**Background**

Packing stations for feed, seed and vegetables still stack sacks by hand, and a 50 kg sack is more than one person should lift all day. They need an automatic gantry palletizer that takes closed bags from the packing line and stacks them on pallets. The maker is a steel fabrication shop that buys in its drives and controls. It will build 20 machines a year, has no budget for moulds or castings, and has no mill large enough to true up a welded frame.

**Goals**

- Handle bags of up to 50 kg, 550 to 900 mm long and 300 to 430 mm wide.
- Stack 400 bags an hour while a pallet is being filled, top layer included.
- Build straight-sided stacks 1,600 mm high with the pallet, the height the customers' racks take.
- Works cost of no more than €45,000.

**Constraints**

- Pallets are 1200 × 800 and 1200 × 1000 mm, 150 mm high.
- Bags arrive lying flat, one at a time, 190 mm above the floor.
- Pallets run at 400 mm above the floor. Fork-lift trucks bring empties and fetch full stacks at the same end.
- Clear height in the hall is 4.0 m. Floor space is 5 × 5 m, without the fence, which the site provides.
- Everything must come in through a door 2.5 m wide and 2.5 m high.
- Mass is at most 3.5 t without the stack.
- Supply is 380 V three-phase, 12 kW, with compressed air at 6 bar.
- The hall is dusty; protection is IP54.
- A full stack must be able to leave without opening the way in for people.

## Design

## Who lifts the bag, and how often

A bag arrives at 190 mm and may have to go on a stack whose top is at 400 + 1,600 = 2,000 mm. At 400 bags an hour there are 9 s for each.

A vertical ram on the gantry needs about 1.9 m of stroke. Its bridge must stay some 2.6 m up to carry a bag over the stack, so the retracted ram would stand about 4.5 m high. The hall gives 4.0 m.

Raising the whole gantry for each bag fits, but it moves about 560 kg (estimated, with a bag). At 0.77 m/s that is 560 × 9.81 × 0.77 = 4.2 kW before gear losses.

So I split the job. A light fork raises each bag to the gripper, and the heavy frame only steps up once a layer. Fork and bag weigh about 80 kg, which takes 0.6 kW at the same speed. Pick-up and pallet stand side by side under one portal, 3,250 × 1,900 mm and 3,300 mm high.

## A portal that fits through the door

Only one of the portal's three dimensions is below 2.5 m, so it can't enter whole. All six posts are split at 1,160 mm. The upper portal is then 2,220 mm high over its lifting lugs and 1,920 mm deep. The elevator's mast stays on the base frame, which travels lying down.

Each post has two fishplates inside, with six M10 screws apiece. The plates' heads are bevelled to lead the upper portal in.

The structure is sawn S235 tube and laser-cut, folded plate, welded. This suits 20 machines a year without tooling, and hollow sections keep the mass down.

## Guiding frames that can't be machined

Ground linear rails need machined seats, which this shop can't cut on a welded frame, and they cost more. Instead the lift frame runs on the 100 mm corner posts themselves, on eight flanged acetal wheels with polyurethane tyres. Bridge, carriage and fork run on similar wheels in sawn channels. Every guide wheel has an eccentric axle, ±2 mm, that sets it to its track. It can't follow posts that bow or step at the splice, where the tyres have only their 0.5 mm squeeze. How far the posts may stray must be worked out and put on their drawings before release.

The lift beams are 80 × 160 × 5 tube. With the head at one side, a beam carries about 1.7 kN at mid-span over 2.9 m. It sags 1,730 × 2,925³ / (48 × 210,000 × 7.3 × 10⁶) = 0.6 mm.

## Four belts that must stay level

Four webbing belts lift the frame's corners from one cross shaft. If two belts shared a drum, one wound over the other, the outer would run on a diameter 4 mm larger. Over the full 1,480 mm, or 4.7 turns, that tilts the frame by 59 mm. Each belt therefore has its own drum, and threaded shackles level the frame.

The load is 560 × 9.81 = 5.5 kN. The 1.5 kW, 50:1 worm gearmotor gives 7 kN at 148 mm/s and has a spring brake. With the head in a corner, the drums outside one bearing put 2.2 kN × 133 mm + 1.0 kN × 77 mm = 370 N m into the 35 mm C45 shaft, or 88 MPa in bending at that bearing.

## Combs, tines and rollers that pass each other

The pick-up rollers leave gaps of 28 mm, and the fork's 8 mm tines sink between them with 10 mm a side. The gripper's two combs have 60 mm fingers at a pitch of 140 mm, which close under the bag between the tines with 36 mm a side.

Closed, the combs form a cradle 486 mm wide. With the bag at rest, the worst case is that each comb's 245 N lies on its fingertips. The slope adds 153 N outward, so the opening torque is 245 × 0.042 + 153 × 0.288 = 54 N m. A 63 mm cylinder at 6 bar pushes with 1.87 kN on a 71 mm lever: 133 N m before friction. Pilot check valves hold the air in if the supply fails. Fingers are folded from 6 mm plate, and all ten are alike.

The bag falls about 0.3 m through a collar that holds the layer square. Two stainless walls shift in 24 mm steps to suit both pallet widths.

## Moving and turning the head

Bridge, carriage, head and bag come to about 240 kg. The traverse drive's peak of 940 N accelerates them at 3.9 m/s², to 1.24 m/s. The cross shift moves about 155 kg with 870 N, or 5.6 m/s². At 3.9 m/s² a 50 kg bag pushes one comb outward with 195 N, which at the fingertips is 195 × 0.288 = 56 N m. With the load at rest that makes 54 + 56 = 110 N m. A 50 mm cylinder would hold only 1.18 kN × 71 mm = 84 N m, hence the 63 mm bore. Both axes can brake at once while the head turns. With a bag, the controller therefore keeps their ramps together within 3.9 m/s², and their spring brakes are set on the machine, with a 50 kg bag, to stop the head no harder than that when both drop.

Both use fixed toothed belts. A pulley on a straight belt would barely mesh, so two idlers wrap the belt about 125° round it, for seven teeth in mesh.

The head turns on an S355 spindle in two opposed taper roller bearings. Its gearmotor gives 75 N m, which turns an estimated 10 kg m² at 7.5 rad/s². Since it turns only 270°, the hose and valve cable pass down a 12.5 mm bore and need no rotary joint.

## Elevator and conveyors

The fork hangs on a strap, which a gearmotor behind the mast winds up. It needs 80 × 9.81 = 785 N, and the 1.1 kW drive gives 1,160 N. The bag's centre is 552 mm from the mast's channels and the wheel pairs are 245 mm apart. A centred bag thus loads each wheel with 490 × 552 / 245 / 2 = 550 N. A 550 mm bag against the table's stop lies 215 mm off centre, which raises this to about 1.2 kN on one side, against a static rating of about 4.75 kN for a 6203 bearing.

The pallet lane is 1,040 mm wide, 20 mm a side for the wider pallet. A full stack of 1,250 kg at a rolling resistance of 0.05 needs 613 N × 38 mm = 23 N m. Each section's drive gives 110 N m.

## Bought parts, cables and air

Gearmotors, rollers, bearings, belts, cylinders and controls are catalogue items. Inverters with worm gearmotors serve the cost aim better than servo axes, and the speeds allow it. Three energy chains in series feed the lift frame, bridge and carriage. Field-bus boxes on each gather the sensors, so few cables run the whole way.

## Building and servicing it

The legs, base frame, table and conveyors are set first. The lift frame, complete with bridge and head, is lowered between the legs, because the closed portal would keep it out. The upper portal goes on its fishplates, then the hoist and its belts, and then the panels beside the pallet lane. Toothed belts and the feed belt are tensioned by screws, and the strap's top pulley is reached through a round lid.

## Check against the brief

- **50 kg bags, 550 to 900 mm long and 300 to 430 mm wide:** the sizes are met, with at least three tines under each bag and 486 mm between the fingers. The weight is to be tested: a comb has 133 N m before friction, against 54 at rest and 110 in an emergency stop, provided both brakes together keep to 3.9 m/s². Bags narrower than 330 mm run between the feed guides with play.
- **400 bags an hour:** to be tested. At the top layer the fork travels 2,200 mm each way at 770 mm/s. With 0.3 s lost to starting and stopping on each trip, 1.9 s for the next bag and 0.5 s for the jaws, that is 8.7 s, or about 410 an hour. Lower layers are faster.
- **1,600 mm stack:** not met yet, and to be tested. At the top limit switch the collar clears 1,605 mm above the rollers, so a bulging top bag can touch it. The collar's lower edge must be raised by the bulge measured on full bags, which leaves the foot of the first layer less well held.
- **Both pallets, 190 and 400 mm levels:** the levels are met, with the table at 190 mm and the pallet rollers' tops at 362 + 38 = 400 mm. Empties and full stacks use the same end. Both pallets fit the 1,040 mm lane, but nothing centres the 800 mm one, which has 120 mm of play a side: the lane must get guides for it.
- **Hall height:** met in use; the motors reach 3.52 m with the lift at its top. Erection is to be tested: lowered over the 3.09 m mast, the upper portal would need 5.3 m, so here it has to be slid in from the left, with the lift frame's upper wheels fitted afterwards.
- **Floor space:** met, 4.23 × 4.08 m.
- **Door:** met, 1.92 × 2.22 m for the largest section.
- **Mass:** met, 3.0 t.
- **Supply:** met; the motors total 6.0 kW at their shafts, or 8.6 kW drawn at 70% efficiency, and the 24 V supply adds about 0.3 kW, against 12 kW. The cylinders are sized for 6 bar.
- **IP54:** to be tested on the cabinets, with their gaskets and filters. Motors, encoders and sensors are listed without a class, and must be ordered to IP54.
- **Guarded outlet:** not met yet, and to be tested once the lift can be locked and the panels' free edges are held. Light barriers are muted only for a full stack going out. For an empty pallet coming in, the operator holds the reset button. Either way a person could walk in beside the lane, so fixed panels close the portal there up to 2,510 mm. They leave 65 mm beside the wider pallet and 165 mm beside the narrower. But each panel hangs on one post by two 6 mm tabs, and a push of 280 N at its free edge, 500 mm out, brings them to 280 × 500 / 2 / 300 = 233 MPa, about their yield point. On each side an upright bolted to the floor must still hold the free edges. While the button is held only the pallet rollers have power: the safety relay keeps the torque of the seven other inverters off and the brakes on. But the lift then hangs over an open lane, held by its belts and brake alone.
- **Cost:** not costed; the parts and labour must be priced against the €45,000 before release. Wheels on structural tube, worm gearmotors and tool-free processes serve it.

Weak spots remain. The lift has no safety catch and no slack-belt switch, so nobody may stand under it unless it is propped. It must get slack-belt switches that stop the hoist, and locking bolts that hold the frame on its posts before the fence's gate unlocks or the reset button overrides the light barriers. Still to be worked out are how a switch feels each belt go slack, at which heights the bolts enter the posts, and what drives and watches them. The fork hangs on one strap, also without a catch: it must rest on its lower buffer before the gate unlocks or the reset button overrides the barriers, which nothing enforces yet. The axes' ranges overlap, and only the controller keeps the fork and head clear of their neighbours. The 0.3 m drop must be tried with delicate produce.

I have yet to put the lift's switches and bolts, the uprights at the panels' free edges, the raised collar edge and the pallet guides into the model that follows; all four hold up its release.

design.py (build123d, millimetres) builds the pieces and their assembly, and ends with product, the parts list, where each made piece names the folder of its shop programs. Part 1 of 6:

FILE: design.py
"""PAL-10 gantry bag palletizer: portal, lift frame with forming collar, bridge, carriage, turning gripper, bag elevator and conveyors."""

import math
from collections import defaultdict
from contextlib import contextmanager

from build123d import *


X, Y, Z = Vector(1, 0, 0), Vector(0, 1, 0), Vector(0, 0, 1)
SIDES = LEFT, RIGHT = FRONT, BACK = (1, -1)  # the way from that side into the portal

STEEL, STRONG_STEEL, SHAFT_STEEL, SHEET_STEEL = "mild steel S235", "structural steel S355", "steel C45", "steel DC01"
ORANGE, GREY, WHITE, BLUE = "#fa5a14 paint", "#66707c paint", "#e4e7ea paint", "#1c55c0 paint"
ZINC, BLACK, PALE, RED = "zinc steel", "black plastic", "#e8e8e4 plastic", "#d0202c plastic"

# Stock sections: wide, high, wall, corner radius. All walls
POST = (100, 100, 8, 12)
RAIL = (60, 80, 6, 9)
BASE_RAIL = (60, 60, 6, 9)
LIGHT_RAIL = (50, 50, 5, 8)
BEAM = (80, 160, 5, 8)
SLEEPER = (60, 40, 4, 6)
SMALL_TUBE = (40, 40, 4, 8)
TIE = (40, 60, 4, 6)
FORK_TUBE = (30, 50, 3, 6)
SLEEVE_TUBE = (35, 35, 4, 8)
UPRIGHT_TUBE = (30, 30, 2, 4)
ARM_TUBE = (25, 25, 2, 4)
STAND_TUBE = (25, 25, 2, 4)
TRACK = (45, 80, 5)  # channel: flange, web, wall
PLATE, THIN_PLATE, BRACKET, SHEET, LIGHT_SHEET, PANEL = 10, 8, 6, 4, 3, 2

PAYLOAD, FULL_PALLET, PALLET_LONG = 50, 1250, 1200  # kg of the heaviest bag and of a full stack; the pallet's length

# Portal
WIDTH, DEPTH, HEIGHT = 3250, 1900, 3300
POST_W, POST_WALL = POST[0], POST[2]
MID_X = {FRONT: 2100, BACK: 2040}
SPLICE_Z = 1160
SPLICE_BOLTS = [(-20, 18), (20, 18), (0, 85)]  # across the face, and above or below the joint
FISHPLATE, FISHPLATE_LEAD = (62, 250), (20, 15)  # the lead-in's length and angle
BASE_PLATE, ANCHOR_PITCH, ANCHOR_D = (200, 130), 156, 18  # for M16 floor anchors
MID_RAIL_Z, SIDE_RAIL_TOP = 2610, 3190
CABINET_RAIL_Z = (1330, 2345)
BASE_RAIL_Z, LOW_RAIL_Z = SPLICE_Z - BASE_RAIL[1] / 2, 480
KNEE = 500
TRUNK, TRUNK_Z = (50, 160, 4), 1220  # channel for the cables, beside the right posts
TOP_LUG_X, SIDE_LUG_Z, BAY_LUG_X = (280, 2990), 2410, 3050
GUARD_Y, GUARD_Z, GUARD_HIGH = 110, (70, 885), 810
GUARD_TAB_Z, GUARD_SCREW_Y = 125, 140
BAY_GUARD, BASE_GUARD, END_GUARD = (850, 1060), (1000, 680), (280, 570)
GUARD_HOLE_D = 60
LANE_GUARD_X, LANE_GUARD_Z = {LEFT: (POST_W + 2, 600), RIGHT: (1730, MID_X[FRONT] - 2)}, (*GUARD_Z, 1700)  # beside the pallet's way out
LANE_TAB_Z, LANE_NOTCH = 190, (50, 425)  # the notch for the conveyor's right rail: wide, and its top
LANE_TABS = [z + dz for z in LANE_GUARD_Z for dz in (LANE_TAB_Z, GUARD_HIGH - LANE_TAB_Z)]  # three below the splice, three above

# Guide wheels, on ball bearings 6203
WHEEL_D, WHEEL_FLANGE_D, WHEEL_PLAY = 68.5, 80, 1.5
LIFT_WHEEL_D, LIFT_WHEEL_FLANGE_D, LIFT_WHEEL_END = 56, 100, 48
TYRE_D, TYRE_WALL, TYRE_SEAT_D = 57, 5, 48  # stretched on its seat, and squeezed 0.5 against the post by the eccentric
TYRE_LIP_D, TYRE_END = 51, LIFT_WHEEL_END - 2  # the lip that keeps the tyre on its seat
WHEEL_GAP = 15  # from the plate that carries a wheel to the side of its track
BEARING_BORE, BEARING_D, BEARING_W = 17, 40, 12
SHAFT_GRIP, SEAT_GRIP, PLASTIC_GRIP = 0.01, 0.02, 0.08  # interference of bearing rings: on shafts (k5), in metal (N7) and in acetal
AXLE_COLLAR, AXLE_LONG = (23, 26), 42
AXLE_HEX, AXLE_THREAD, ECCENTRIC = (24, 14), (10, 21), 2  # turned by its hexagon, an axle sets its wheel to the track
CLIP_GROOVE = (12, 1.35)  # for DIN 6799
CIRCLIP_GROOVE, CIRCLIP_THICK = (42.5, 1.85), 1.75  # for DIN 472 in a bore of 40
WHEEL_MID = AXLE_COLLAR[1] + BEARING_W / 2
BUFFER_D, BUFFER_HIGH, SMALL_BUFFER = 50, 45, (40, 30)
BUFFER_SHELF = 15  # the lift frame rests on four of these plates
SWITCH_LONG, SWITCH_GAP = 60, 3  # every switch is passed sideways

# Worm gear motors. Case: centre distance, along the worm, below the output, above it, wide, bore, screw circle, screw
CASE_50 = (50, 120, 60, 84, 92, 25, 85, 8)
CASE_63 = (63, 144, 72, 102, 112, 25, 95, 8)
CASE_90 = (90, 208, 103, 135, 140, 35, 130, 10)
# Each drive: case, motor diameter, motor length, side of the terminal box (0: beyond the worm)
DRIVES = {"Hoist": (CASE_90, 150, 290, -1), "Traverse": (CASE_50, 130, 360, 1), "Shift": (CASE_50, 120, 250, 0),
          "Turn": (CASE_50, 120, 250, 0), "Elevator": (CASE_63, 136, 280, -1), "Pallet": (CASE_63, 136, 220, 1),
          "Table": (CASE_50, 112, 160, 0), "Feed": (CASE_50, 112, 180, 0)}
MOTOR_NECK, TERMINAL_BOX, BRAKE_BOX, HUB_COLLAR, HUB_WALL = 20, 38, 24, 12, 7.5
KEYS = {25: (8, 7, 4, 3.3), 35: (10, 8, 5, 3.3)}  # DIN 6885 by shaft: wide, high, depth in the shaft, in the hub
HUB_KEY, DRUM_KEY, PULLEY_KEY = 50, 45, 28
SHAFT_D, HOIST_SHAFT_D, SHAFT_PLAY = 25, 35, 0.03
HUB_D, INSERT_D, HOIST_INSERT_D = 46, 34, 47  # hubs of pulleys and sprockets, and inner rings of housed bearings

# Hoist
LIFT_RANGE = (0, 1480)
WEBBING_W, WEBBING_THICK, STRAND_D = 40, 2, 5
DRUM_D, DRUM_W, DRUM_HUB_D, DRUM_FLANGE_D, DRUM_ENDS = 80, 41, 64, 140, (-28, 50)
HOIST_BELT_X, HOIST_BELT_Y = {LEFT: 175, RIGHT: 150}, {LEFT: 170 - 2 * DRUM_ENDS[0], RIGHT: 170}  # each belt has a lane and a drum of its own
IDLER_D, IDLER_W, IDLER_Z, CHEEK_GAP = 70, 52, 3240, 56
IDLER_X = {side: HOIST_BELT_X[side] + side * (IDLER_D + STRAND_D) / 2 for side in SIDES}
IDLER_BOLTS = (25, 50)
UCP207, UCP207_FOOT, UCP207_SLOT = (47.6, 167, 127, 48), 18, (20, 17)  # centre height, long, bolt pitch, wide; slots for M14
SHELF_DROP = 10  # below the round corner of the side rail
HOIST_X, HOIST_Z = 3360, SIDE_RAIL_TOP - SHELF_DROP + UCP207[0]
HOIST_SHAFT_Y, HOIST_BEARING_Y, HOIST_MOTOR_Y, ENCODER_Y = (20, 1790), 303, 800, 65
HOIST_WEB_Y, HOIST_WEB_HIGH = (730, 920), 90
TETHER_R, TETHER_HIGH, TETHER_SHEET = 50, 8, 0.5
DEAD_TURNS, STRAP_SCREW_R, HOIST_MEAN_D, ELEVATOR_MEAN_D = 3, 46, 101, 105
DEAD_TURNS_D = DRUM_D + 2 * DEAD_TURNS * WEBBING_THICK
SHACKLE_Z, SHACKLE_PIN, SHACKLE_WALL = 1620, 52, 5
STRAP_SEAT_D, HANGER_BOSS = 20, (25, 40)  # the smooth seat of each belt's sewn eye

# Lift frame and collar
LIFT_Z, LIFT_Y = 1375, 195
LIFT_TOP, LIFT_INNER_Y = LIFT_Z + BEAM[1], LIFT_Y + BEAM[0]
END_PLATE_X = POST_W + WHEEL_GAP
LIFT_X = END_PLATE_X + PLATE
END_PLATE_TOP, LIFT_WHEEL_Z, LIFT_WHEEL_Y = 1610, 1410, POST_W + LIFT_WHEEL_D / 2
WHEEL_ARM_HIGH, LIFT_BUFFER_Y, TOP_BUFFER_Y = 80, 240, 290
LIFT_SWITCH_X, LIFT_SWITCH_Y, LIFT_RUN_OUT = 78, (230, 295), 30  # the low and the top switch trip so far before the buffers
TRAY_X, TRAY_Y, TRAY_Z, TRAY_LIP = (380, 2700), 108, 1445, 33
COLLAR_RAIL_Z = {LEFT: 780, RIGHT: 965}
COLLAR_RAIL_Y = LIFT_INNER_Y + SMALL_TUBE[0] / 2
CRANK_X, CRANK_ANGLE = 2080, 40
CRANK_LONG = (COLLAR_RAIL_Z[RIGHT] - COLLAR_RAIL_Z[LEFT]) / math.sin(math.radians(CRANK_ANGLE))
CRANK_END_X = CRANK_X + CRANK_LONG * math.cos(math.radians(CRANK_ANGLE))
PALLET_X = 1165
COLLAR_Y, COLLAR_Z, COLLAR_HALF, COLLAR_SHEET = LIFT_INNER_Y + SMALL_TUBE[0], (555, 805), (735, 820), 3
COLLAR_SLOT_Z, COLLAR_SLOT_X, COLLAR_SLOT_PITCH, COLLAR_SLOTS = 665, 360, 24, 13
STACK_SENSOR_AT, EDGE_SENSOR_AT, BEAM_WINDOW_D, COLLAR_WINDOW_X = (0, 110), (690, 42), 16, -85  # each beam has a window in both walls
HOOD, HOOD_X, HOOD_SCREW_Z = (64, 30, 80), 452, (15, 40)
COLLAR_CLIP_Z, COLLAR_CLIP_PITCH, COLLAR_CLIPS = 735, 190, 8
FORMER_X, FORMER_FLARE, FORMER_KNEE_Z = 330, 60, 700

# Bridge
TRAVERSE_RANGE = (-525, 1465)
TRAVERSE_RUN_OUT = (50, 230)  # the limit and the slow-down switches trip so far before the buffers
TRACK_Z = 1440
BRIDGE_X, BRIDGE_Z = (750, 1590), (1450, 1655)
BRIDGE_Y = LIFT_INNER_Y + TRACK[0] + WHEEL_GAP
TRAVERSE_STOP_X = LIFT_X + BEAM[0] + BUFFER_HIGH
BRIDGE_FOOT_X = (TRAVERSE_STOP_X - TRAVERSE_RANGE[0], WIDTH - TRAVERSE_STOP_X - TRAVERSE_RANGE[1])  # where its plates meet the buffers
BRIDGE_WHEEL_X = (830, 1480)
COVER_Y, COVER_Z, COVER_SHEET = 230, (1542, 1650), 5
COVER_NOTCH = (120, 38)  # in its back, round the shaft's bearing: wide, and so high above the shaft
COVER_SCREW_X, COVER_SCREW_Z = (765, 940, 1330, 1572), 1620
EARTH_SCREW_X = (1485, 1510)
TRAVERSE_SHAFT_X, TRAVERSE_SHAFT_Z, TRAVERSE_MOTOR_Y = 840, 1585, 520
TRAVERSE_BELT_Y = COVER_Y + COVER_SHEET + WHEEL_MID
TRAVERSE_SHAFT_Y = 238
UCFL205, UCFL205_HOLE = (130, 99, 68, 13), 16  # long, bolt pitch, wide, flange; holes for M14
# Toothed belts T10, each wrapped on its pulley by two idlers
BELT_PITCH, BELT_W, BELT_THICK, BELT_LAND, BELT_TOOTH = 10, 25, 4.5, 0.9, (3.5, 5.3, 2.5)  # a tooth's tip, root and height
PULLEY_TEETH, PULLEY_W, PULLEY_FLANGE = 20, 32, (68, 1.5)
PULLEY_R = PULLEY_TEETH * BELT_PITCH / 2 / math.pi
OMEGA_D, OMEGA_X, OMEGA_Z = 60, 66, 15  # the idlers' size, and their place beside and above the pulley
BELT_BACK = OMEGA_Z - OMEGA_D / 2  # the straight runs lie teeth down: the seats are on their backs, and the toothed clamps under them
BELT_CLAMP, BELT_SCREW_PITCH, BELT_SQUEEZE = (80, 50, 24), (40, 35), 0.2
BELT_SEAT, TENSION_SEAT = (85, 56, 5), (105, 60, 20)  # long, wide, and where the clamp begins
TAKE_UP, JACK_DROP = 10, 15  # each way; the jack screw below the belt's back

# Carriage and spindle
SHIFT_RANGE, SHIFT_RUN_OUT = (-495, 495), 15  # near the top of the lift the controller keeps the head to the pallet, clear of the middle rails, and at any height clear of the lane's panels
HEAD_X, HEAD_Y = 1255, DEPTH / 2
CROSS_TRACK_X, CROSS_TRACK_Z = 295, 1550
CARRIAGE_HALF = (CROSS_TRACK_X - TRACK[0] - WHEEL_GAP, 88)
CARRIAGE_Z, CARRIAGE_WHEEL_Y = (1555, 1648), 100
CARRIAGE_WHEEL_Z = CROSS_TRACK_Z + TRACK[2] + WHEEL_D / 2
CARRIAGE_RIB_Y = HEAD_Y - BRIDGE_Y - PLATE - SMALL_BUFFER[1] - SHIFT_RANGE[1]  # the ribs' outer faces meet the buffers
CARRIAGE_RIB_HIGH, SHIFT_BUFFER_Z, SHIFT_SWITCH_Y = 50, 1610, 65
DECK_Z = CARRIAGE_Z[1] - THIN_PLATE
SHIFT_SHAFT_Y, SHIFT_SHAFT_Z, SHIFT_MOTOR_X, OMEGA_PLATE_X = HEAD_Y, 1713, 1118, 1050
SHIFT_BELT_X = OMEGA_PLATE_X - WHEEL_MID
TAPER_BEARING = (40, 68, 19)  # 32008
HOUSING_HIGH, HOUSING_D, HOUSING_FLANGE, HOUSING_CIRCLE = 100, 90, (130, 12), 110
SEAL, SEAL_ROOM, SEAL_SLEEVE, HOUSING_NECK_D, NIPPLE_Z = (50, 68, 8), 10, 12, 80, 35  # a shaft seal beyond each bearing
SPINDLE_Z, SPINDLE_BORE, SPINDLE_STUB, SPINDLE_THREAD = 1506, 12.5, (44, 19), (1.5, 12)
RISER, RISER_X, RISER_Y = (25, 25), 62, 50
TURN_MOTOR_Z = CARRIAGE_Z[1] + RISER[1] + THIN_PLATE + CASE_50[4] / 2
FLANGE_D, FLANGE_CIRCLE, FLANGE_SPIGOT, FLANGE_THICK = 150, 125, (80, 4), 15  # six M10 on PCD 125
FLANGE_Z = SPINDLE_Z + FLANGE_SPIGOT[1]

# Gripper, from the spindle's axis
TURN_RANGE, JAW_RANGE = (-90, 180), (0, 90)
PIVOT_X, PIVOT_Z, PIVOT_BEARING_Y = 120, 1157, 300
UCPA205 = (36.5, 84, 56, 38)  # centre height, long, screw pitch, wide
HEAD_PLATE_Z = PIVOT_Z + UCPA205[0]
COLUMN = (60, 5)
HEAD_RIB = (310, 70, 12)  # reach, and height at the column and at the end
FINGERS, FINGER_PITCH, FINGER_W = 5, 140, 60
FINGER_ROOT, FINGER_ELBOW, FINGER_ANGLE, FINGER_LONG = -20, (185, 123), 58, 195
SPINE_X, JAW_ARM_Y, JAW_SHAFT_Y = 5, 230, (-385, 325)
LEVER_PIN, PIN_D, LEVER_THICK = (-62.5, 62.5), 16, 15
CYLINDER_Y, TRUNNION, TRUNNION_W, TRUNNION_D = -375, (-190, 100), 90, 20
CYLINDER = (75, 246, 30, 20)  # ISO 15552, bore 63, stroke 125: square, long, ahead of the trunnion, rod
ROD_REACH = math.dist(TRUNNION, LEVER_PIN)

# Bag elevator
ELEVATOR_RANGE = (0, 2260)
MAST_HALF, MAST_X = 225, WIDTH - 2 * SHEET - TRACK[1]
MAST_Z, MAST_BOLT_Y = (PLATE + POST_W, SIDE_RAIL_TOP - POST_W - PLATE), MAST_HALF + 35
MAST_PULLEY_D, MAST_PULLEY_Y, MAST_PULLEY_Z = 170, 970, 2960
STRAP_X = WIDTH - SHEET - THIN_PLATE - WHEEL_MID
WINCH_Y, WINCH_Z, MOTOR_SPACER = MAST_PULLEY_Y + (MAST_PULLEY_D - DEAD_TURNS_D) / 2, 360, 20
WINCH_DRUM_ENDS, WINCH_SET_SCREW = (DRUM_ENDS[0], 40), 34  # the fork's lower tie passes its hub
SPACER_LONG, SPACER_STUD, SPACER_THREAD = 75, 10, 12
FACE_X, FACE_HALF, FACE_Z = WIDTH - SHEET - SPACER_LONG - LIGHT_SHEET, 145, (560, MAST_Z[1] - 5)  # the sheet that closes the mast
FACE_SLOT, FACE_SLOT_Y, FACE_SLOT_TOP = 40, 877, 2900
FACE_SCREW_Y, FACE_SCREW_Z, FACE_SCREW_PITCH, FACE_SCREW_ROWS = 125, 620, 760, 4
LID_D, LID_WINDOW_D, LID_CIRCLE = 190, 150, 170
WINCH_COVER_Z, WINCH_COVER_SCREWS = (170, FACE_Z[0] - 2), ((920, HEAD_Y + FACE_SCREW_Y), (270, 420))
FORK_HALF = MAST_HALF - TRACK[0] - WHEEL_GAP
FORK_Z, FORK_WHEEL_Z, FORK_BACK_X = (MAST_Z[0] + BUFFER_HIGH, 540), (215, 460), MAST_X + 65
FORK_TIE_X, FORK_TIE_Z, FORK_UPRIGHT_Y = 3144, (170, 465), 100  # ties and uprights pass behind the lift's cross beam
EYE_FOOT = (38, 5)  # the strap eye's foot spans the flat of the upper tie
FORK_BEAM_X, FORK_BEAM_Z, FORK_FOOT, FORK_TOE = 3090, 145, (70, 34), (12, 65)
MAST_BOX_X, MAST_BOX_Z, TABLE_BOX_X = 3215, (770, 2780), 2620
TINES, TINE_LONG, TINE_TOP = 6, 660, 175

# Pallet conveyor, for pallets 1200 x 800 and 1200 x 1000
CHAIN_PITCH, SPROCKET_TEETH, CHAIN_HIGH = 15.875, 12, 15  # ISO 606 10B
ROLLER_D, ROLLER_Z, ROLLER_PITCH, FIRST_ROLLER_Y = 76, 362, 6 * CHAIN_PITCH, -2095
SECTIONS = {"Discharge": (0, 15), "Stacking": (15, 27)}  # first roller, and how many
LANE, GUARD_WIDE = 1040, 72  # the wider pallet's clear lane lies under the collar's middle, with the chains' guard beside it
CONVEYOR_X, CONVEYOR_HALF = PALLET_X + GUARD_WIDE / 2, (LANE + GUARD_WIDE) / 2
CONVEYOR_Z, CONVEYOR_FLANGE = (285, 387), 40
GUARD_ROLLERS = {"Discharge": 15, "Stacking": 9}  # under one length of the chain guard
GUARD_TOP, GUARD_FOOT, GUARD_SLOT = 52, -16, (26, 13)  # above the rollers' axes; the slot that clears each axle's bolt
NOTCH_HEAD, NOTCH_MOUTH = (44, 40), (80, 14)  # the skirt's notch over each roller: wide, and so high above its axis
SPARE_HOLE_D, SPARE_HOLE_Z = 5, 331
ROLLER_LONG = 2 * (CONVEYOR_HALF - SHEET)
CHAIN_ROWS = (ROLLER_LONG - 48, ROLLER_LONG - 22)
PALLET_DRIVE_Z = ROLLER_Z - 13 * CHAIN_PITCH
DRIVE_PLATE, DRIVE_BOLTS, DRIVE_BOLT_Z, DRIVE_TIE_Y = 12, (-25, 30, 110), 160, 100  # from the drive's shaft
DRIVE_GUARD, DRIVE_GUARD_SCREW = (46, 72, (-48, 127)), (57, (-20, 100))
SENSOR_BAR_Y, SENSOR_GAPS = (20, 1600), (22, 24, 26, 38)  # behind these rollers: two for muting, one to slow and one to stop the empty pallet
LEG_Y = {"Discharge": (-1630, -1010), "Stacking": (-600, 600, 1240)}
LEG, LEG_SLIDE = (80, 80, 4, 8), (70, 70, 4, 8)
LEG_Z, LEG_SCREW, FOOT_SCREW_Z = (75, 280), (45, 305), (92, 117)
FOOT_PLATE_THICK, SLIDE_LONG, SLIDE_SLOT = 5, 165, (73, 110)  # the slot's middle and length
STALK_Y, STALK_HIGH, STALK_D, BOX_PLATE_Y = (-2060, -780), 240, 10, -890

# Pick-up table and feed belt
BAG_X, BAG_HALF, BAG_Z, BAG_RAIL_Z = 2650, 350, 190, (SLEEPER[1], 185)
TABLE_Y, TABLE_ROLLERS, TABLE_ROLLER_D, TABLE_PITCH, TABLE_FIRST_Y = (-40, 1470), 21, 42, FINGER_PITCH / 2, 5
TABLE_GROOVES, TABLE_GROOVE_D, TABLE_PULLEY_D, TABLE_DRIVE_Z = (26, 46), 34, 56, 90
TABLE_DRIVE_GAP = 11  # the drive lies behind this roller
TABLE_FENCE_Z = 200
RIBBED_BELT = (9.4, 3)  # 4 PJ: wide, thick
TABLE_ROLLER_Z, TABLE_ROLLER_LONG = BAG_Z - TABLE_ROLLER_D / 2, 2 * (BAG_HALF - SHEET)
TABLE_DRIVE_Y = TABLE_FIRST_Y + (TABLE_DRIVE_GAP + 0.5) * TABLE_PITCH
BAG_STOP_Y, BAG_STOP_HIGH, BAG_STOP_WIDE = 1440, 110, 570
BAG_SENSOR_GAPS, BAG_SENSOR_Z, BAG_BEAM = (7, 17), 135, 97
BELT_COVER, BELT_COVER_Z, BELT_COVER_GAPS = 60, (158, 197), (1, 5, 9, 16, 19)
SLEEPER_LONG, SLEEPER_ANCHOR = 810, 25  # an M12 floor anchor so far from each end
FEED_Y, FEED_DRUM_Y, FEED_DRUM, FEED_BELT = (-1370, -45), (-125, -1285), (114.3, 4, 620), (600, 2)
FEED_DRUM_Z = BAG_Z - FEED_BELT[1] - FEED_DRUM[0] / 2
GUIDE_Y, GUIDE_LONG, GUIDE_X, GUIDE_Z, GUIDE_ARM_Y, GUIDE_ARM_Z = -860, 810, 250, (198, 410), 205, 298
GUIDE_LIP, GUIDE_POST_X, GUIDE_FOOT, GUIDE_FOOT_SCREWS, LEVER_STUD = 20, 325, (38, 110), 80, 10
FEED_JACK_OUT, FEED_JACK_GAP = 9, 12  # the take-up's jack screws, from the rail and behind the bearing

# Energy chains: fixed run, moving run, bend radius, high, wide
TRAVERSE_CHAIN, TRAVERSE_CHAIN_AT = (970, 370, 105, 36, 70), (1080, 150)  # the moving run stays short of the hanging chain
SHIFT_CHAIN, SHIFT_CHAIN_X, SHIFT_CHAIN_Y = (290, 290, 65, 26, 44), CROSS_TRACK_X - 20, 1220
LIFT_CHAIN, LIFT_CHAIN_AT = (1190, 660, 105, 36, 70), (2920, 150, 780)
CHAIN_WALL, CHAIN_END = 2, 15
LIFT_BOX_X, BRIDGE_BOX_X = 2500, 1300

# Cabinets: wide, deep, high
CABINET, CABINET_AT = (650, 250, 1040), (2615, 0, 1295)
SMALL_CABINET, SMALL_CABINET_AT = (500, 220, 700), (-297, -310, 835)
DOOR_DEEP, LOCK_X, LOCK_END = 18, 62, 90
HINGE_SIDE = {CABINET: 1, SMALL_CABINET: -1}
DOOR_LIP, DOOR_GAP, DOOR_RANGE, CAM_BITE = 28, 3, (0, 170), 10
GASKET_W, GASKET_SQUEEZE, HINGE_D, BARREL_HOLE = 8, 1.2, 8, 22.5
DOOR_SIDE_RIM = DOOR_DEEP - DOOR_GAP + 0.5  # deeper, since it presses the gasket on the shell's round corners
BACK_PLATE_Y, BACK_PLATE_END = 20, 70
FAN_FACE, FAN_CUT_OUT, FAN_SCREW, FAN_Y, FAN_Z = 150, 124, 68, -115, (140, 900)  # filter fan and exit filter in the right wall
SCREEN, SCREEN_AT, BUTTON_AT, STOP_AT = (170, 130), (5, 175), (-175, 178), (210, 177)
ISOLATOR_AT, INLET_AT, LAMP_AT = (-170, 231), (-75, 228), (-170, 315)
GLAND_PITCH, GLAND_Y = 52, (-70, -150)
STAND_Z, STAND_ARM_Z, STAND_X = (60, 1535), 718, (-700, -220)
BARRIER_Z, BARRIER_TILT, POST_BOX_Z, POST_BUTTON_Z = (410, 1735), 30, 1925, 1395
POST_BOX_GLANDS = (-34, -16, 30)


# ---------------------------------------------------------------- The list of pieces, and features that many share

PIECES, SCREW_HOLES = {}, defaultdict(dict)
PITCH = {4: 0.7, 5: 0.8, 6: 1, 8: 1.25, 10: 1.5, 12: 1.75, 14: 2}
CLEARANCE = {4: 4.5, 5: 5.5, 6: 6.6, 8: 9, 10: 11, 12: 13.5, 14: 15.5}
HEXAGON = {6: (10, 4, 5.2), 8: (13, 5.3, 6.8), 10: (16, 6.4, 8.4), 12: (18, 7.5, 10.8), 14: (21, 8.8, 12.8)}  # across flats, head, nut
WASHER = {8: (8.4, 16, 1.6), 14: (15, 28, 2.5)}  # inside, outside, thick
CAP_HEAD = {4: (7, 3), 5: (8.5, 4), 6: (10, 5)}  # head, key


def entered(entry):
    """Enters a piece in the list, under the name of its function."""
    def enter(make):
        folder = make.__name__.removeprefix("make_")
        PIECES[folder.replace("_", " ").capitalize()] = entry if "bought" in entry else {"folder": folder, **entry}
        return make
    return enter


def made(finish, material=STEEL, **more):
    return entered({"material": material, "finish": finish, **more})


def bought(what, finish=ZINC, material="steel", **more):
    return entered({"bought": what, "finish": finish, "material": material, **more})


def thread(male, d, pitch, start, end):
    return {"male": male, "d": d, "pitch": pitch, "from": list(start), "to": list(end)}


def both(size):
    return -size / 2, size / 2


def rect(x, y):
    return [(x[0], y[0]), (x[1], y[0]), (x[1], y[1]), (x[0], y[1])]


def square_circle(d):
    """Four places on a screw circle."""
    return rect(both(d / math.sqrt(2)), both(d / math.sqrt(2)))


def block(x, y, z, corner=0, mode=Mode.ADD):
    """A pad or pocket between limits, with its corners along z rounded."""
    with BuildSketch(Plane.XY.offset(min(z))) as sketch:
        with Locations((sum(x) / 2, sum(y) / 2)):
            Rectangle(abs(x[1] - x[0]), abs(y[1] - y[0]))
        if corner:
            fillet(sketch.vertices(), corner)
    extrude(sketch.sketch, abs(z[1] - z[0]), dir=Z, mode=mode)


def boss(d, span, spots=((0, 0),), plane=Plane.XY, mode=Mode.ADD):
    """Round bosses along a plane's normal."""
    with BuildSketch(plane.offset(min(span))) as sketch:
        with Locations(*spots):
            Circle(d / 2)
    extrude(sketch.sketch, abs(span[1] - span[0]), dir=plane.z_dir, mode=mode)


def bore(d, span, spots=((0, 0),), plane=Plane.XY):
    boss(d, span, spots, plane, Mode.SUBTRACT)


def slots(long, wide, span, spots, plane=Plane.XY, angle=0):
    with BuildSketch(plane.offset(min(span))) as sketch:
        with Locations(*spots):
            SlotOverall(long, wide, rotation=angle)
    extrude(sketch.sketch, abs(span[1] - span[0]), dir=plane.z_dir, mode=Mode.SUBTRACT)


def outline(points, plane=Plane.XY):
    """A sketch through points; a third number rounds that corner."""
    with BuildSketch(plane) as sketch:
        Polygon(*[p[:2] for p in points], align=None)
        for x, y, radius in (p for p in points if len(p) > 2 and p[2]):
            fillet(sketch.vertices().sort_by_distance((x, y, 0))[0], radius)
    return sketch.sketch


def pad(points, span, plane=Plane.XY, mode=Mode.ADD):
    extrude(outline(points, plane.offset(min(span))), abs(span[1] - span[0]), dir=plane.z_dir, mode=mode)


def spin(profile):
    """A turned body about z, from its half section as (diameter, z)."""
    revolve(outline([(d / 2, z) for d, z in profile], Plane.XZ), Axis.Z)


def bend_radius(thick):
    return thick if thick < BRACKET else 1.25 * thick


def fold(path, thick, span, plane=Plane.XY):
    """Folded sheet: its section lies to the left of path, and runs over span along the plane's normal."""
    points, inner = [Vector(p) for p in path], bend_radius(thick)
    ways = [(b - a).normalized() for a, b in zip(points, points[1:])]
    near, far = [], []
    for point, before, after in zip(points, [ways[0], *ways], [*ways, ways[-1]]):
        turn = before.cross(after).Z
        across = point + Z.cross(before + after) * thick / (1 + before.dot(after))
        radii = (0, 0) if abs(turn) < 1e-9 else (inner + thick, inner) if turn > 0 else (inner, inner + thick)
        near.append((point.X, point.Y, radii[0]))
        far.append((across.X, across.Y, radii[1]))
    pad(near + far[::-1], span, plane)


def screw_holes(piece):
    """The clearance and tapped holes that the piece's screws ask for. Threads are drawn at their major diameter."""
    patterns = defaultdict(list)
    for (start, way, d), (depth, _) in SCREW_HOLES[piece].items():
        patterns[d, depth].append(Plane(start, z_dir=way))
    for (d, depth), planes in patterns.items():
        with Locations(*planes):
            Cylinder(d / 2, depth, align=(Align.CENTER, Align.CENTER, Align.MIN), mode=Mode.SUBTRACT)


def tube(piece, section, long, mitres=(0, 0)):
    """Sawn rectangular tube along z; a mitre moves its cut along z as y grows."""
    wide, high, wall, corner = section
    with BuildPart() as part:
        with BuildSketch(Plane.XY.offset(-high)):
            RectangleRounded(wide, high, corner)
            RectangleRounded(wide - 2 * wall, high - 2 * wall, corner - wall, mode=Mode.SUBTRACT)
        extrude(amount=long + 2 * high)
        for end, mitre, keep in zip((0, long), mitres, (Keep.TOP, Keep.BOTTOM)):
            split(bisect_by=Plane((0, 0, end), z_dir=(0, -math.tan(math.radians(mitre)), 1)), keep=keep)
        screw_holes(piece)
    return part.part


def channel(piece, section, long):
    """Sawn channel along z, with its back at y = 0."""
    flange, web, wall = section
    with BuildPart() as part:
        block(both(web), (0, flange), (0, long))
        block(both(web - 2 * wall), (wall, flange), (0, long), mode=Mode.SUBTRACT)
        screw_holes(piece)
    return part.part


def plate(piece, points, thick, holes=()):
    """Flat plate about its middle plane; holes are (x, y, diameter)."""
    with BuildPart() as part:
        pad(points, both(thick))
        for x, y, d in holes:
            bore(d, both(thick), [(x, y)])
        screw_holes(piece)
    return part.part


def rounded(points, radius):
    return [(x, y, radius) for x, y in points]


def disc(d, hole, thick, piece=None):
    with BuildPart() as part:
        boss(d, both(thick))
        bore(hole, both(thick))
        screw_holes(piece)
    return part.part


def shaft_keyways(d, keyways):
    """Closed keyways on the +y side of a shaft along z, as (middle, long)."""
    wide, _, deep, _ = KEYS[d]
    for middle, long in keyways:
        slots(long, wide, (-d, deep - d / 2), [(0, middle)], Plane.XZ, 90)


def keyed_bore(d, span):
    wide, _, _, deep = KEYS[d]
    bore(d, span)
    block(both(wide), (0, d / 2 + deep), span, mode=Mode.SUBTRACT)


def shaft(d, span, keyways=()):
    with BuildPart() as part:
        boss(d - SHAFT_PLAY, span)
        shaft_keyways(d, keyways)
    return part.part


def loop(diameters, thick, centres, span):
    """A closed belt or chain band round two wheels, the first at the origin and the second on +x."""
    lean = (diameters[0] - diameters[1]) / 2 / centres
    out = Vector(lean, math.sqrt(1 - lean ** 2))
    for grow, mode in ((thick, Mode.ADD), (0, Mode.SUBTRACT)):
        first, second = (d / 2 + grow for d in diameters)
        a, b = out * first, out * second + X * centres
        with BuildSketch(Plane.XY.offset(span[0])) as sketch:
            with BuildLine():
                ThreePointArc(a, (-first, 0), (a.X, -a.Y))
                Line((a.X, -a.Y), (b.X, -b.Y))
                ThreePointArc((b.X, -b.Y), (centres + second, 0), b)
                Line(b, a)
            make_face()
        extrude(sketch.sketch, span[1] - span[0], dir=Z, mode=mode)


def hexagon(flats, span):
    with BuildSketch(Plane.XY.offset(span[0])) as sketch:
        RegularPolygon(flats / 2, 6, major_radius=False)
    extrude(sketch.sketch, span[1] - span[0], dir=Z)


# ---------------------------------------------------------------- Portal

LOWER_POST, UPPER_POST = SPLICE_Z - PLATE, HEIGHT - SPLICE_Z - POST_W / 2
MID_POST = HEIGHT - SPLICE_Z - POST_W
BAY = {side: WIDTH - 2 * POST_W - MID_X[side] for side in SIDES}


@made(ORANGE)
def make_left_base_plate():
    """Its anchor stands behind the post."""
    return plate(None, rounded(rect(both(POST_W + 4), (-POST_W / 2 - 2, ANCHOR_PITCH / 2 + 45)), 10), PLATE, [(0, ANCHOR_PITCH / 2 + 12, ANCHOR_D)])


@made(GREY)
def make_base_plate():
    return plate(None, rounded(rect(*map(both, BASE_PLATE)), 10), PLATE, [(x, 0, ANCHOR_D) for x in both(ANCHOR_PITCH)])


@made(ORANGE)
def make_front_left_lower_post():
    return tube("Front left lower post", POST, LOWER_POST)


@made(ORANGE)
def make_rear_left_lower_post():
    return tube("Rear left lower post", POST, LOWER_POST)


@made(GREY)
def make_front_middle_lower_post():
    return tube("Front middle lower post", POST, LOWER_POST)


@made(GREY)
def make_rear_middle_lower_post():
    return tube("Rear middle lower post", POST, LOWER_POST)


@made(GREY)
def make_front_right_lower_post():
    return tube("Front right lower post", POST, LOWER_POST)


@made(GREY)
def make_rear_right_lower_post():
    return tube("Rear right lower post", POST, LOWER_POST)


def fishplate_blank():
    half, top = FISHPLATE[0] / 2, FISHPLATE[1] / 2
    return plate("Fishplate", [(-half, -top, 8), (half, -top, 8), (half, top - FISHPLATE_LEAD[0]), (half - 8, top), (8 - half, top),
                               (-half, top - FISHPLATE_LEAD[0])], PLATE)


@made(ZINC)
def make_fishplate():
    """Its head is bevelled on the wall's side, to lead the upper post in."""
    top, (lead, angle) = FISHPLATE[1] / 2, FISHPLATE_LEAD
    bevel = [(top - lead, -PLATE / 2), (top, -PLATE / 2), (top, lead * math.tan(math.radians(angle)) - PLATE / 2)]
    with BuildPart() as part:
        add(fishplate_blank())
        pad(bevel, both(FISHPLATE[0]), Plane.YZ, Mode.SUBTRACT)
    return part.part


@made(ORANGE)
def make_front_left_post():
    return tube("Front left post", POST, UPPER_POST, (0, -45))


@made(ORANGE)
def make_rear_left_post():
    return tube("Rear left post", POST, UPPER_POST, (0, -45))


@made(ORANGE)
def make_front_right_post():
    return tube("Front right post", POST, UPPER_POST, (0, -45))


@made(ORANGE)
def make_rear_right_post():
    return tube("Rear right post", POST, UPPER_POST, (0, -45))


@made(ORANGE)
def make_front_middle_post():
    return tube("Front middle post", POST, MID_POST)


@made(ORANGE)
def make_rear_middle_post():
    return tube("Rear middle post", POST, MID_POST)


@made(ORANGE)
def make_top_rail():
    return tube("Top rail", POST, WIDTH - POST_W, (-45, 45))


@made(ORANGE)
def make_left_top_rail():
    return tube("Left top rail", POST, DEPTH - 2 * POST_W)


@made(ORANGE)
def make_right_top_rail():
    return tube("Right top rail", POST, DEPTH - 2 * POST_W)


@made(ORANGE)
def make_front_middle_rail():
    return tube("Front middle rail", RAIL, MID_X[FRONT] - POST_W)


@made(ORANGE)
def make_rear_middle_rail():
    return tube("Rear middle rail", RAIL, MID_X[BACK] - POST_W)


@made(ORANGE)
def make_left_middle_rail():
    return tube("Left middle rail", RAIL, DEPTH - 2 * POST_W)


@made(ORANGE)
def make_front_upper_bay_rail():
    return tube("Front upper bay rail", LIGHT_RAIL, BAY[FRONT])


@made(ORANGE)
def make_rear_upper_bay_rail():
    return tube("Rear upper bay rail", LIGHT_RAIL, BAY[BACK])


@made(ORANGE)
def make_front_lower_bay_rail():
    return tube("Front lower bay rail", LIGHT_RAIL, BAY[FRONT] - TRUNK[1])


@made(ORANGE)
def make_rear_lower_bay_rail():
    return tube("Rear lower bay rail", LIGHT_RAIL, BAY[BACK] - TRUNK[1])


@made(ORANGE)
def make_trunking():
    return channel("Trunking", TRUNK, CABINET_RAIL_Z[1] - LIGHT_RAIL[1] / 2 - TRUNK_Z)


@made(ORANGE)
def make_lifting_lug():
    return plate(None, [(-35, -45), (35, -45), (35, 80, 34), (-35, 80, 34)], PLATE, [(0, 45, 40)])


@made(ORANGE)
def make_lashing_lug():
    return plate(None, [(-42, 0), (42, 0), (42, 75, 25), (-42, 75, 25)], PLATE, [(0, 40, 30)])


@made(GREY)
def make_front_base_rail():
    return tube("Front base rail", BASE_RAIL, BAY[FRONT])


@made(GREY)
def make_rear_base_rail():
    return tube("Rear base rail", BASE_RAIL, BAY[BACK])


@made(GREY)
def make_side_base_rail():
    return tube("Side base rail", BASE_RAIL, HEAD_Y - MAST_HALF - SHEET - POST_W)


@made(GREY)
def make_knee_brace():
    return tube("Knee brace", LIGHT_RAIL, KNEE * math.sqrt(2), (45, -45))


@made(GREY)
def make_sill():
    return tube("Sill", POST, DEPTH - 2 * POST_W)


def buffer_shelf(piece):
    return plate(piece, [(-24, 0), (46, 0), (110, 50, 10), (110, 170, 15), (20, 170, 15)], BUFFER_SHELF)


@made(ORANGE)
def make_left_buffer_shelf():
    return buffer_shelf("Left buffer shelf")


@made(GREY)
def make_right_buffer_shelf():
    return buffer_shelf("Right buffer shelf")


@made(ORANGE)
def make_top_buffer_shelf():
    return plate("Top buffer shelf", [(0, -28), (58, -28, 10), (58, 28, 10), (0, 28)], PLATE)


def lift_switch_tab(piece, long):
    return plate(piece, [(0, -20), (long + 20, -20, 10), (long + 20, 20, 10), (0, 20)], THIN_PLATE)


@made(GREY)
def make_low_switch_tab():
    return lift_switch_tab("Low switch tab", BUFFER_HIGH + LIFT_RUN_OUT)


@made(ORANGE)
def make_top_switch_tab():
    return lift_switch_tab("Top switch tab", LIFT_RUN_OUT)


@made(ORANGE)
def make_guard_tab():
    return plate("Guard tab", [(0, -25), (60, -25, 8), (60, 25, 8), (0, 25)], BRACKET)


def perforate(columns, rows, pitch, d):
    with BuildSketch(Plane.XY.offset(-LIGHT_SHEET)) as sketch:
        with GridLocations(*pitch, columns, rows):
            Circle(d / 2)
    extrude(sketch.sketch, 2 * LIGHT_SHEET, dir=Z, mode=Mode.SUBTRACT)


@made(GREY)
def make_side_guard():
    half, lip = GUARD_HIGH / 2, 18
    with BuildPart() as part:
        fold([(-half, lip), (-half, -LIGHT_SHEET), (half, -LIGHT_SHEET), (half, lip)], LIGHT_SHEET, both(DEPTH - 2 * GUARD_Y), Plane.YZ)
        perforate(11, 6, (145, 132), 90)
        screw_holes("Side guard")
    return part.part


def flat_guard(piece, size, columns, rows, pitch):
    with BuildPart() as part:
        block(both(size[0]), both(size[1]), both(LIGHT_SHEET), 5)
        perforate(columns, rows, pitch, GUARD_HOLE_D)
        screw_holes(piece)
    return part.part


@made(GREY)
def make_bay_guard():
    return flat_guard("Bay guard", BAY_GUARD, 7, 8, (110, 118))


@made(GREY)
def make_base_guard():
    return flat_guard("Base guard", BASE_GUARD, 9, 5, (106, 110))


@made(GREY)
def make_end_guard():
    return flat_guard("End guard", END_GUARD, 2, 5, (106, 110))


def lane_guard(piece, side, notched=False):
    """Plain sheet, since the lift frame runs close behind it."""
    half, lip, wide = GUARD_HIGH / 2, 18, LANE_GUARD_X[side][1] - LANE_GUARD_X[side][0]
    with BuildPart() as part:
        fold([(-half, lip), (-half, -LIGHT_SHEET), (half, -LIGHT_SHEET), (half, lip)], LIGHT_SHEET, both(wide), Plane.YZ)
        if notched:
            block((wide / 2 - LANE_NOTCH[0], wide / 2), (-half, LANE_NOTCH[1] - LANE_GUARD_Z[0] - half), (-LIGHT_SHEET, lip), mode=Mode.SUBTRACT)
        screw_holes(piece)
    return part.part


@made(GREY)
def make_left_lane_guard():
    return lane_guard("Left lane guard", LEFT)


@made(GREY)
def make_right_lane_guard():
    return lane_guard("Right lane guard", RIGHT)


@made(GREY)
def make_notched_lane_guard():
    return lane_guard("Notched lane guard", RIGHT, True)


# ---------------------------------------------------------------- Wheels and idlers

BEARING_END = AXLE_COLLAR[1] + BEARING_W
SHOULDER_D = 34
TREAD_FROM = WHEEL_GAP - WHEEL_PLAY
CIRCLIP_SPAN = (AXLE_COLLAR[1] - CIRCLIP_GROOVE[1], AXLE_COLLAR[1])


@made(ZINC, SHAFT_STEEL, threads=[thread(False, AXLE_THREAD[0], PITCH[10], (0, ECCENTRIC, 0), (0, ECCENTRIC, AXLE_THREAD[1]))])
def make_wheel_axle():
    (collar_d, collar), (groove_d, groove), seat = AXLE_COLLAR, CLIP_GROOVE, BEARING_BORE + SHAFT_GRIP
    with BuildPart() as part:
        spin([(0, 0), (collar_d, 0), (collar_d, collar), (seat, collar), (seat, BEARING_END), (groove_d, BEARING_END),
              (groove_d, BEARING_END + groove), (seat, BEARING_END + groove), (seat, AXLE_LONG - 0.5), (seat - 1, AXLE_LONG), (0, AXLE_LONG)])
        hexagon(AXLE_HEX[0], (0, AXLE_HEX[1]))
        bore(AXLE_THREAD[0], (0, AXLE_THREAD[1]), [(0, ECCENTRIC)])
        bore(AXLE_THREAD[0] - PITCH[10], (0, AXLE_THREAD[1] + 4), [(0, ECCENTRIC)])
    return part.part


def bearing_seat(start, end, grip=PLASTIC_GRIP):
    """The inside of a wheel, from its outer end back: a shoulder, and a seat with a lead-in for the 6203."""
    seat = BEARING_D - grip
    return [(SHOULDER_D, end), (SHOULDER_D, BEARING_END), (seat, BEARING_END), (seat, start + 1), (seat + 2, start)]


def flanged_wheel(tread, flange_d):
    """The tread runs from the flange to the wheel's outer end, as (diameter, z)."""
    start, end = 6, tread[-1][1]
    with BuildPart() as part:
        spin([(flange_d, start), (flange_d, TREAD_FROM - 1), (flange_d - 2, TREAD_FROM), *tread, *bearing_seat(start, end)])
    return part.part


@made("#f0ecdc plastic", "acetal (POM)")
def make_guide_wheel():
    return flanged_wheel([(WHEEL_D, TREAD_FROM), (WHEEL_D, AXLE_LONG - 1), (WHEEL_D - 2, AXLE_LONG)], WHEEL_FLANGE_D)


@made("#f0ecdc plastic", "acetal (POM)")
def make_lift_wheel():
    """Its tyre and its flange both reach beyond the post's round corner; the tyre lies between the flange and a lip."""
    lip = [(TYRE_LIP_D, TYRE_END), (TYRE_LIP_D, LIFT_WHEEL_END - 1), (TYRE_LIP_D - 2, LIFT_WHEEL_END)]
    return flanged_wheel([(TYRE_SEAT_D, TREAD_FROM), (TYRE_SEAT_D, TYRE_END), *lip], LIFT_WHEEL_FLANGE_D)


@made("#f0ecdc plastic", "TPU")
def make_lift_tyre():
    """A length of polyurethane tube, 92 Shore A."""
    span = TREAD_FROM, TYRE_END
    with BuildPart() as part:
        boss(TYRE_D, span)
        bore(TYRE_D - 2 * TYRE_WALL, span)
    return part.part


@made("#f0ecdc plastic", "acetal (POM)")
def make_belt_idler():
    start, end = (WHEEL_MID + z for z in both(PULLEY_W))
    with BuildPart() as part:
        spin([(OMEGA_D - 2, start), (OMEGA_D, start + 1), (OMEGA_D, end - 1), (OMEGA_D - 2, end), *bearing_seat(start, end)])
        bore(CIRCLIP_GROOVE[0], CIRCLIP_SPAN)
    return part.part


def spool(d, flange_d, middle):
    """The outside of a flanged pulley for webbing."""
    (a, b), (p, q) = both(IDLER_W), both(DRUM_W)
    return [(size, middle + z) for size, z in [(flange_d, a), (flange_d, p), (d, p), (d, q), (flange_d, q), (flange_d, b)]]


@made("#8a9098 paint", "aluminium 6061-T6")
def make_mast_pulley():
    with BuildPart() as part:
        spin([*spool(MAST_PULLEY_D, MAST_PULLEY_D + 10, WHEEL_MID), *bearing_seat(WHEEL_MID - IDLER_W / 2, WHEEL_MID + IDLER_W / 2, SEAT_GRIP)])
        bore(CIRCLIP_GROOVE[0], CIRCLIP_SPAN)
    return part.part


@made(ZINC)
def make_hoist_idler():
    half, seat = IDLER_W / 2, BEARING_D - SEAT_GRIP
    with BuildPart() as part:
        spin([*spool(IDLER_D, IDLER_D + 14, 0), (seat + 1, half), (seat, half - 0.5), (seat, 0.5 - half), (seat + 1, -half)])
    return part.part


@made(ZINC, SHAFT_STEEL)
def make_idler_bush():
    hole, seat, collar, long = 10.5, BEARING_BORE + SHAFT_GRIP, (CHEEK_GAP - IDLER_W) / 2, CHEEK_GAP / 2
    with BuildPart() as part:
        spin([(hole, 0), (AXLE_COLLAR[0], 0), (AXLE_COLLAR[0], collar), (seat, collar), (seat, long - 0.5), (seat - 1, long), (hole, long)])
    return part.part


# ---------------------------------------------------------------- Hoist

DRUM_Y = sorted(y for lane in HOIST_BELT_Y.values() for y in (lane, DEPTH - lane))
HOIST_KEYWAYS = [(y, DRUM_KEY) for y in DRUM_Y[:2]] + [(HOIST_MOTOR_Y, HUB_KEY)] + [(y, DRUM_KEY) for y in DRUM_Y[2:]]
CHEEK_FOOT = SIDE_RAIL_TOP + THIN_PLATE - IDLER_Z


@made(GREY)
def make_idler_base():
    return plate("Idler base", rounded(rect(both(POST_W - 10), both(2 * IDLER_BOLTS[1] + 28)), 6), THIN_PLATE)


def idler_cheek(piece, side):
    back, front = 10 - IDLER_X[side], POST_W - 10 - IDLER_X[side]
    return plate(piece, [(back, CHEEK_FOOT), (max(front, -20), CHEEK_FOOT), (24, -24, 12), (24, 24, 20), (back + 50, 24, 10), (back, -10, 10)], BRACKET)


@made(GREY)
def make_left_idler_cheek():
    return idler_cheek("Left idler cheek", LEFT)


@made(GREY)
def make_right_idler_cheek():
    return idler_cheek("Right idler cheek", RIGHT)


@made(ORANGE)
def make_bearing_shelf():
    return plate("Bearing shelf", [(0, -30), (200, -30, 10), (200, 30, 10), (0, 30)], PLATE)


@made(ORANGE)
def make_shelf_gusset():
    return plate(None, [(0, 0), (0, -75), (15, -75), (150, -12), (150, 0)], THIN_PLATE)


def gearbox_plate(piece, points, thick):
    """A plate that carries a gear motor's face, with the output shaft at the origin."""
    return plate(piece, points, thick, [(0, 0, 50)])


@made(ORANGE)
def make_hoist_motor_plate():
    back = WIDTH - HOIST_X
    return gearbox_plate("Hoist motor plate", [(back, -135), (70, -68, 15), (70, 72, 15), (-72, 72, 15), (back, -45)], PLATE)


@made(ORANGE)
def make_hoist_web():
    """Stiffens the top rail where the hoist's gear motor hangs on it."""
    long = HOIST_WEB_Y[1] - HOIST_WEB_Y[0]
    return plate(None, [(0, 0), (long, 0), (long, HOIST_WEB_HIGH, 8), (0, HOIST_WEB_HIGH, 8)], THIN_PLATE,
                 [(long / 2 + x, HOIST_WEB_HIGH / 2 + y, CLEARANCE[10]) for x, y in rect(both(130), both(44))])


@made(ORANGE)
def make_encoder_bracket():
    back = WIDTH - HOIST_X
    with BuildPart() as part:
        fold([(back, -48), (back, BRACKET), (45, BRACKET)][::-1], BRACKET, (-70, TETHER_R + 10))
        bore(50, (-BRACKET, 0), plane=Plane.XZ)
        screw_holes("Encoder bracket")
    return part.part


@made("steel", SHAFT_STEEL)
def make_hoist_shaft():
    return shaft(HOIST_SHAFT_D, HOIST_SHAFT_Y, HOIST_KEYWAYS)

def drum(piece, shaft_d, ends=DRUM_ENDS):
    (a, b), (p, q) = ends, both(DRUM_W)
    with BuildPart() as part:
        spin([(0, a), (DRUM_HUB_D, a), (DRUM_HUB_D, p), (DRUM_D, p), (DRUM_D, q), (DRUM_HUB_D, q), (DRUM_HUB_D, b), (0, b)])
        keyed_bore(shaft_d, ends)
        screw_holes(piece)
    return part.part


@made(GREY)
def make_hoist_drum():
    return drum("Hoist drum", HOIST_SHAFT_D)


@made(GREY)
def make_drum_flange():
    return disc(DRUM_FLANGE_D, DRUM_HUB_D + 0.4, SHEET, "Drum flange")


@made(ZINC)
def make_belt_shackle():
    half, high = DRUM_W / 2 + SHACKLE_WALL, SHACKLE_PIN + 18
    with BuildPart() as part:
        fold([(-half, high), (-half, 0), (half, 0), (half, high)], SHACKLE_WALL, both(36), Plane.YZ)
        screw_holes("Belt shackle")
    return part.part


@made(ZINC)
def make_strap_sleeve():
    """Keeps the belt's sewn eye off the thread of the shackle's bolt."""
    half = DRUM_W / 2 - 0.1
    with BuildPart() as part:
        spin([(CLEARANCE[10], -half), (STRAP_SEAT_D - 1, -half), (STRAP_SEAT_D, 0.5 - half), (STRAP_SEAT_D, half - 0.5),
              (STRAP_SEAT_D - 1, half), (CLEARANCE[10], half)])
    return part.part


# ---------------------------------------------------------------- Lift frame and collar

LIFT_LONG, LIFT_ACROSS = WIDTH - 2 * LIFT_X, DEPTH - 2 * LIFT_INNER_Y
HANGER = {side: LIFT_Z - COLLAR_RAIL_Z[side] - SMALL_TUBE[1] / 2 for side in SIDES}
COLLAR_HIGH, COLLAR_ACROSS = COLLAR_Z[1] - COLLAR_Z[0], DEPTH - 2 * (COLLAR_Y + COLLAR_SHEET)


@made(GREY)
def make_lift_beam():
    return tube("Lift beam", BEAM, LIFT_LONG)


@made(GREY)
def make_lift_cross_beam():
    return tube("Lift cross beam", BEAM, LIFT_ACROSS)


@made(GREY)
def make_bridge_track():
    return channel("Bridge track", TRACK, LIFT_LONG - 2 * BEAM[0])


@made(GREY)
def make_lift_end_plate():
    front, back, top = LIFT_WHEEL_Y - 25 - LIFT_Y, BEAM[0] + 45, END_PLATE_TOP - LIFT_Z
    return plate("Lift end plate", [(front, -6, 15), (back, -6, 6), (back, top, 6), (20, top, 6), (-10, top - 40), (-55, top - 40, 8), (front, 80, 15)], PLATE)


@made(GREY)
def make_hanger_lug():
    return plate("Hanger lug", [(0, 0), (55, 0), (55, 50, 12), (0, 50)], PLATE)


@made(GREY)
def make_hanger_boss():
    with BuildPart() as part:
        boss(HANGER_BOSS[0], (0, HANGER_BOSS[1]))
        screw_holes("Hanger boss")
    return part.part


@made(GREY)
def make_left_hanger():
    return tube("Left hanger", SMALL_TUBE, HANGER[LEFT])


@made(GREY)
def make_right_hanger():
    return tube("Right hanger", SMALL_TUBE, HANGER[RIGHT])


@made(GREY)
def make_wheel_arm():
    reach = COLLAR_Y + 6 - LIFT_WHEEL_Y
    return plate("Wheel arm", [(-25, -WHEEL_ARM_HIGH / 2, 15), (reach, -WHEEL_ARM_HIGH / 2, 5), (reach, 90, 5), (reach - 55, 90, 5), (-25, 25, 15)], PLATE)


@made(GREY)
def make_collar_rail():
    return tube("Collar rail", SMALL_TUBE, CRANK_X - LIFT_X, (0, -CRANK_ANGLE / 2))


@made(GREY)
def make_collar_crank():
    return tube("Collar crank", SMALL_TUBE, CRANK_LONG, (CRANK_ANGLE / 2, CRANK_ANGLE / 2))


@made(GREY)
def make_collar_raised_rail():
    return tube("Collar raised rail", SMALL_TUBE, WIDTH - LIFT_X - CRANK_END_X, (CRANK_ANGLE / 2, 0))


@made(GREY)
def make_collar_cross_rail():
    return tube("Collar cross rail", SMALL_TUBE, DEPTH - 2 * COLLAR_Y)


@made(GREY)
def make_chain_tray():
    with BuildPart() as part:
        fold([(TRAY_Y - LIFT_Y, TRAY_LIP), (TRAY_Y - LIFT_Y, -LIGHT_SHEET), (0, -LIGHT_SHEET)], LIGHT_SHEET, (0, TRAY_X[1] - TRAY_X[0]), Plane.YZ)
        pad([(0, 8), (40, TRAY_LIP), (0, TRAY_LIP)], (0, LIFT_Y), Plane.XZ, Mode.SUBTRACT)
        screw_holes("Chain tray")
    return part.part


@made(GREY)
def make_belt_seat():
    long, wide, _ = BELT_SEAT
    return plate("Belt seat", rect((0, long), both(wide)), THIN_PLATE)


@made(GREY)
def make_tension_seat():
    """Its clamp slides in four slots."""
    long, wide, start = TENSION_SEAT
    with BuildPart() as part:
        block((0, long), both(wide), both(THIN_PLATE))
        slots(CLEARANCE[8] + 2 * TAKE_UP, CLEARANCE[8], both(THIN_PLATE), [(start + BELT_CLAMP[0] / 2 + x, y) for x, y in rect(*map(both, BELT_SCREW_PITCH))])
    return part.part


@made(GREY)
def make_switch_tab():
    return plate("Switch tab", [(0, -20), (80, -20, 10), (80, 20, 10), (0, 20)], THIN_PLATE)


@made(GREY)
def make_lift_chain_tab():
    return plate("Lift chain tab", [(0, -30), (LIFT_Y - 112, -30, 6), (LIFT_Y - 112, 25, 6), (0, 25)], BRACKET)


@made(ORANGE)
def make_lift_chain_anchor():
    return plate("Lift chain anchor", [(0, -40), (182, -30, 6), (182, 25, 6), (0, 40)], BRACKET)


@made(ORANGE)
def make_collar_side():
    (low, top), rim = COLLAR_HALF, 35
    row = [side * (COLLAR_SLOT_X + k * COLLAR_SLOT_PITCH) for side in SIDES for k in range(COLLAR_SLOTS)]
    with BuildPart() as part:
        fold([(rim, COLLAR_HIGH), (0, COLLAR_HIGH), (0, 0)], COLLAR_SHEET, both(2 * top), Plane.YZ)
        for side in SIDES:
            pad([(side * low, 0), (side * top, 0), (side * top, COLLAR_HIGH - 10)], (-COLLAR_SHEET, 0), Plane.XZ, Mode.SUBTRACT)
        slots(20, 9, (-COLLAR_SHEET, 0), [(x, COLLAR_SLOT_Z - COLLAR_Z[0]) for x in row], Plane.XZ, 90)
        slots(120, 16, (-COLLAR_SHEET, 0), [(COLLAR_WINDOW_X, STACK_SENSOR_AT[1])], Plane.XZ, 90)
        bore(BEAM_WINDOW_D, (-COLLAR_SHEET, 0), [STACK_SENSOR_AT, *((side * EDGE_SENSOR_AT[0], EDGE_SENSOR_AT[1]) for side in SIDES)], Plane.XZ)
        bore(9, (COLLAR_HIGH - COLLAR_SHEET, COLLAR_HIGH), [(x * 1.1, 22) for x in row])
        screw_holes("Collar side")
    return part.part


@made(ORANGE)
def make_collar_end():
    flare, high = COLLAR_HALF[1] - COLLAR_HALF[0], COLLAR_HIGH - 10
    with BuildPart() as part:
        fold([(0, 1), (flare, high), (flare - 35, high)], COLLAR_SHEET, both(COLLAR_ACROSS), Plane.XZ)
    return part.part


@made(GREY)
def make_sensor_hood():
    """Hangs under the collar's corner by its tongue, open toward its twin."""
    wide, deep, high = HOOD
    with BuildPart() as part:
        fold([(-wide / 2, deep), (-wide / 2, 0), (wide / 2, 0), (wide / 2, deep)], LIGHT_SHEET, (-high, -2))
        block(both(28), (0, LIGHT_SHEET), (-2, HOOD_SCREW_Z[1] + 12))
        screw_holes("Sensor hood")
    return part.part
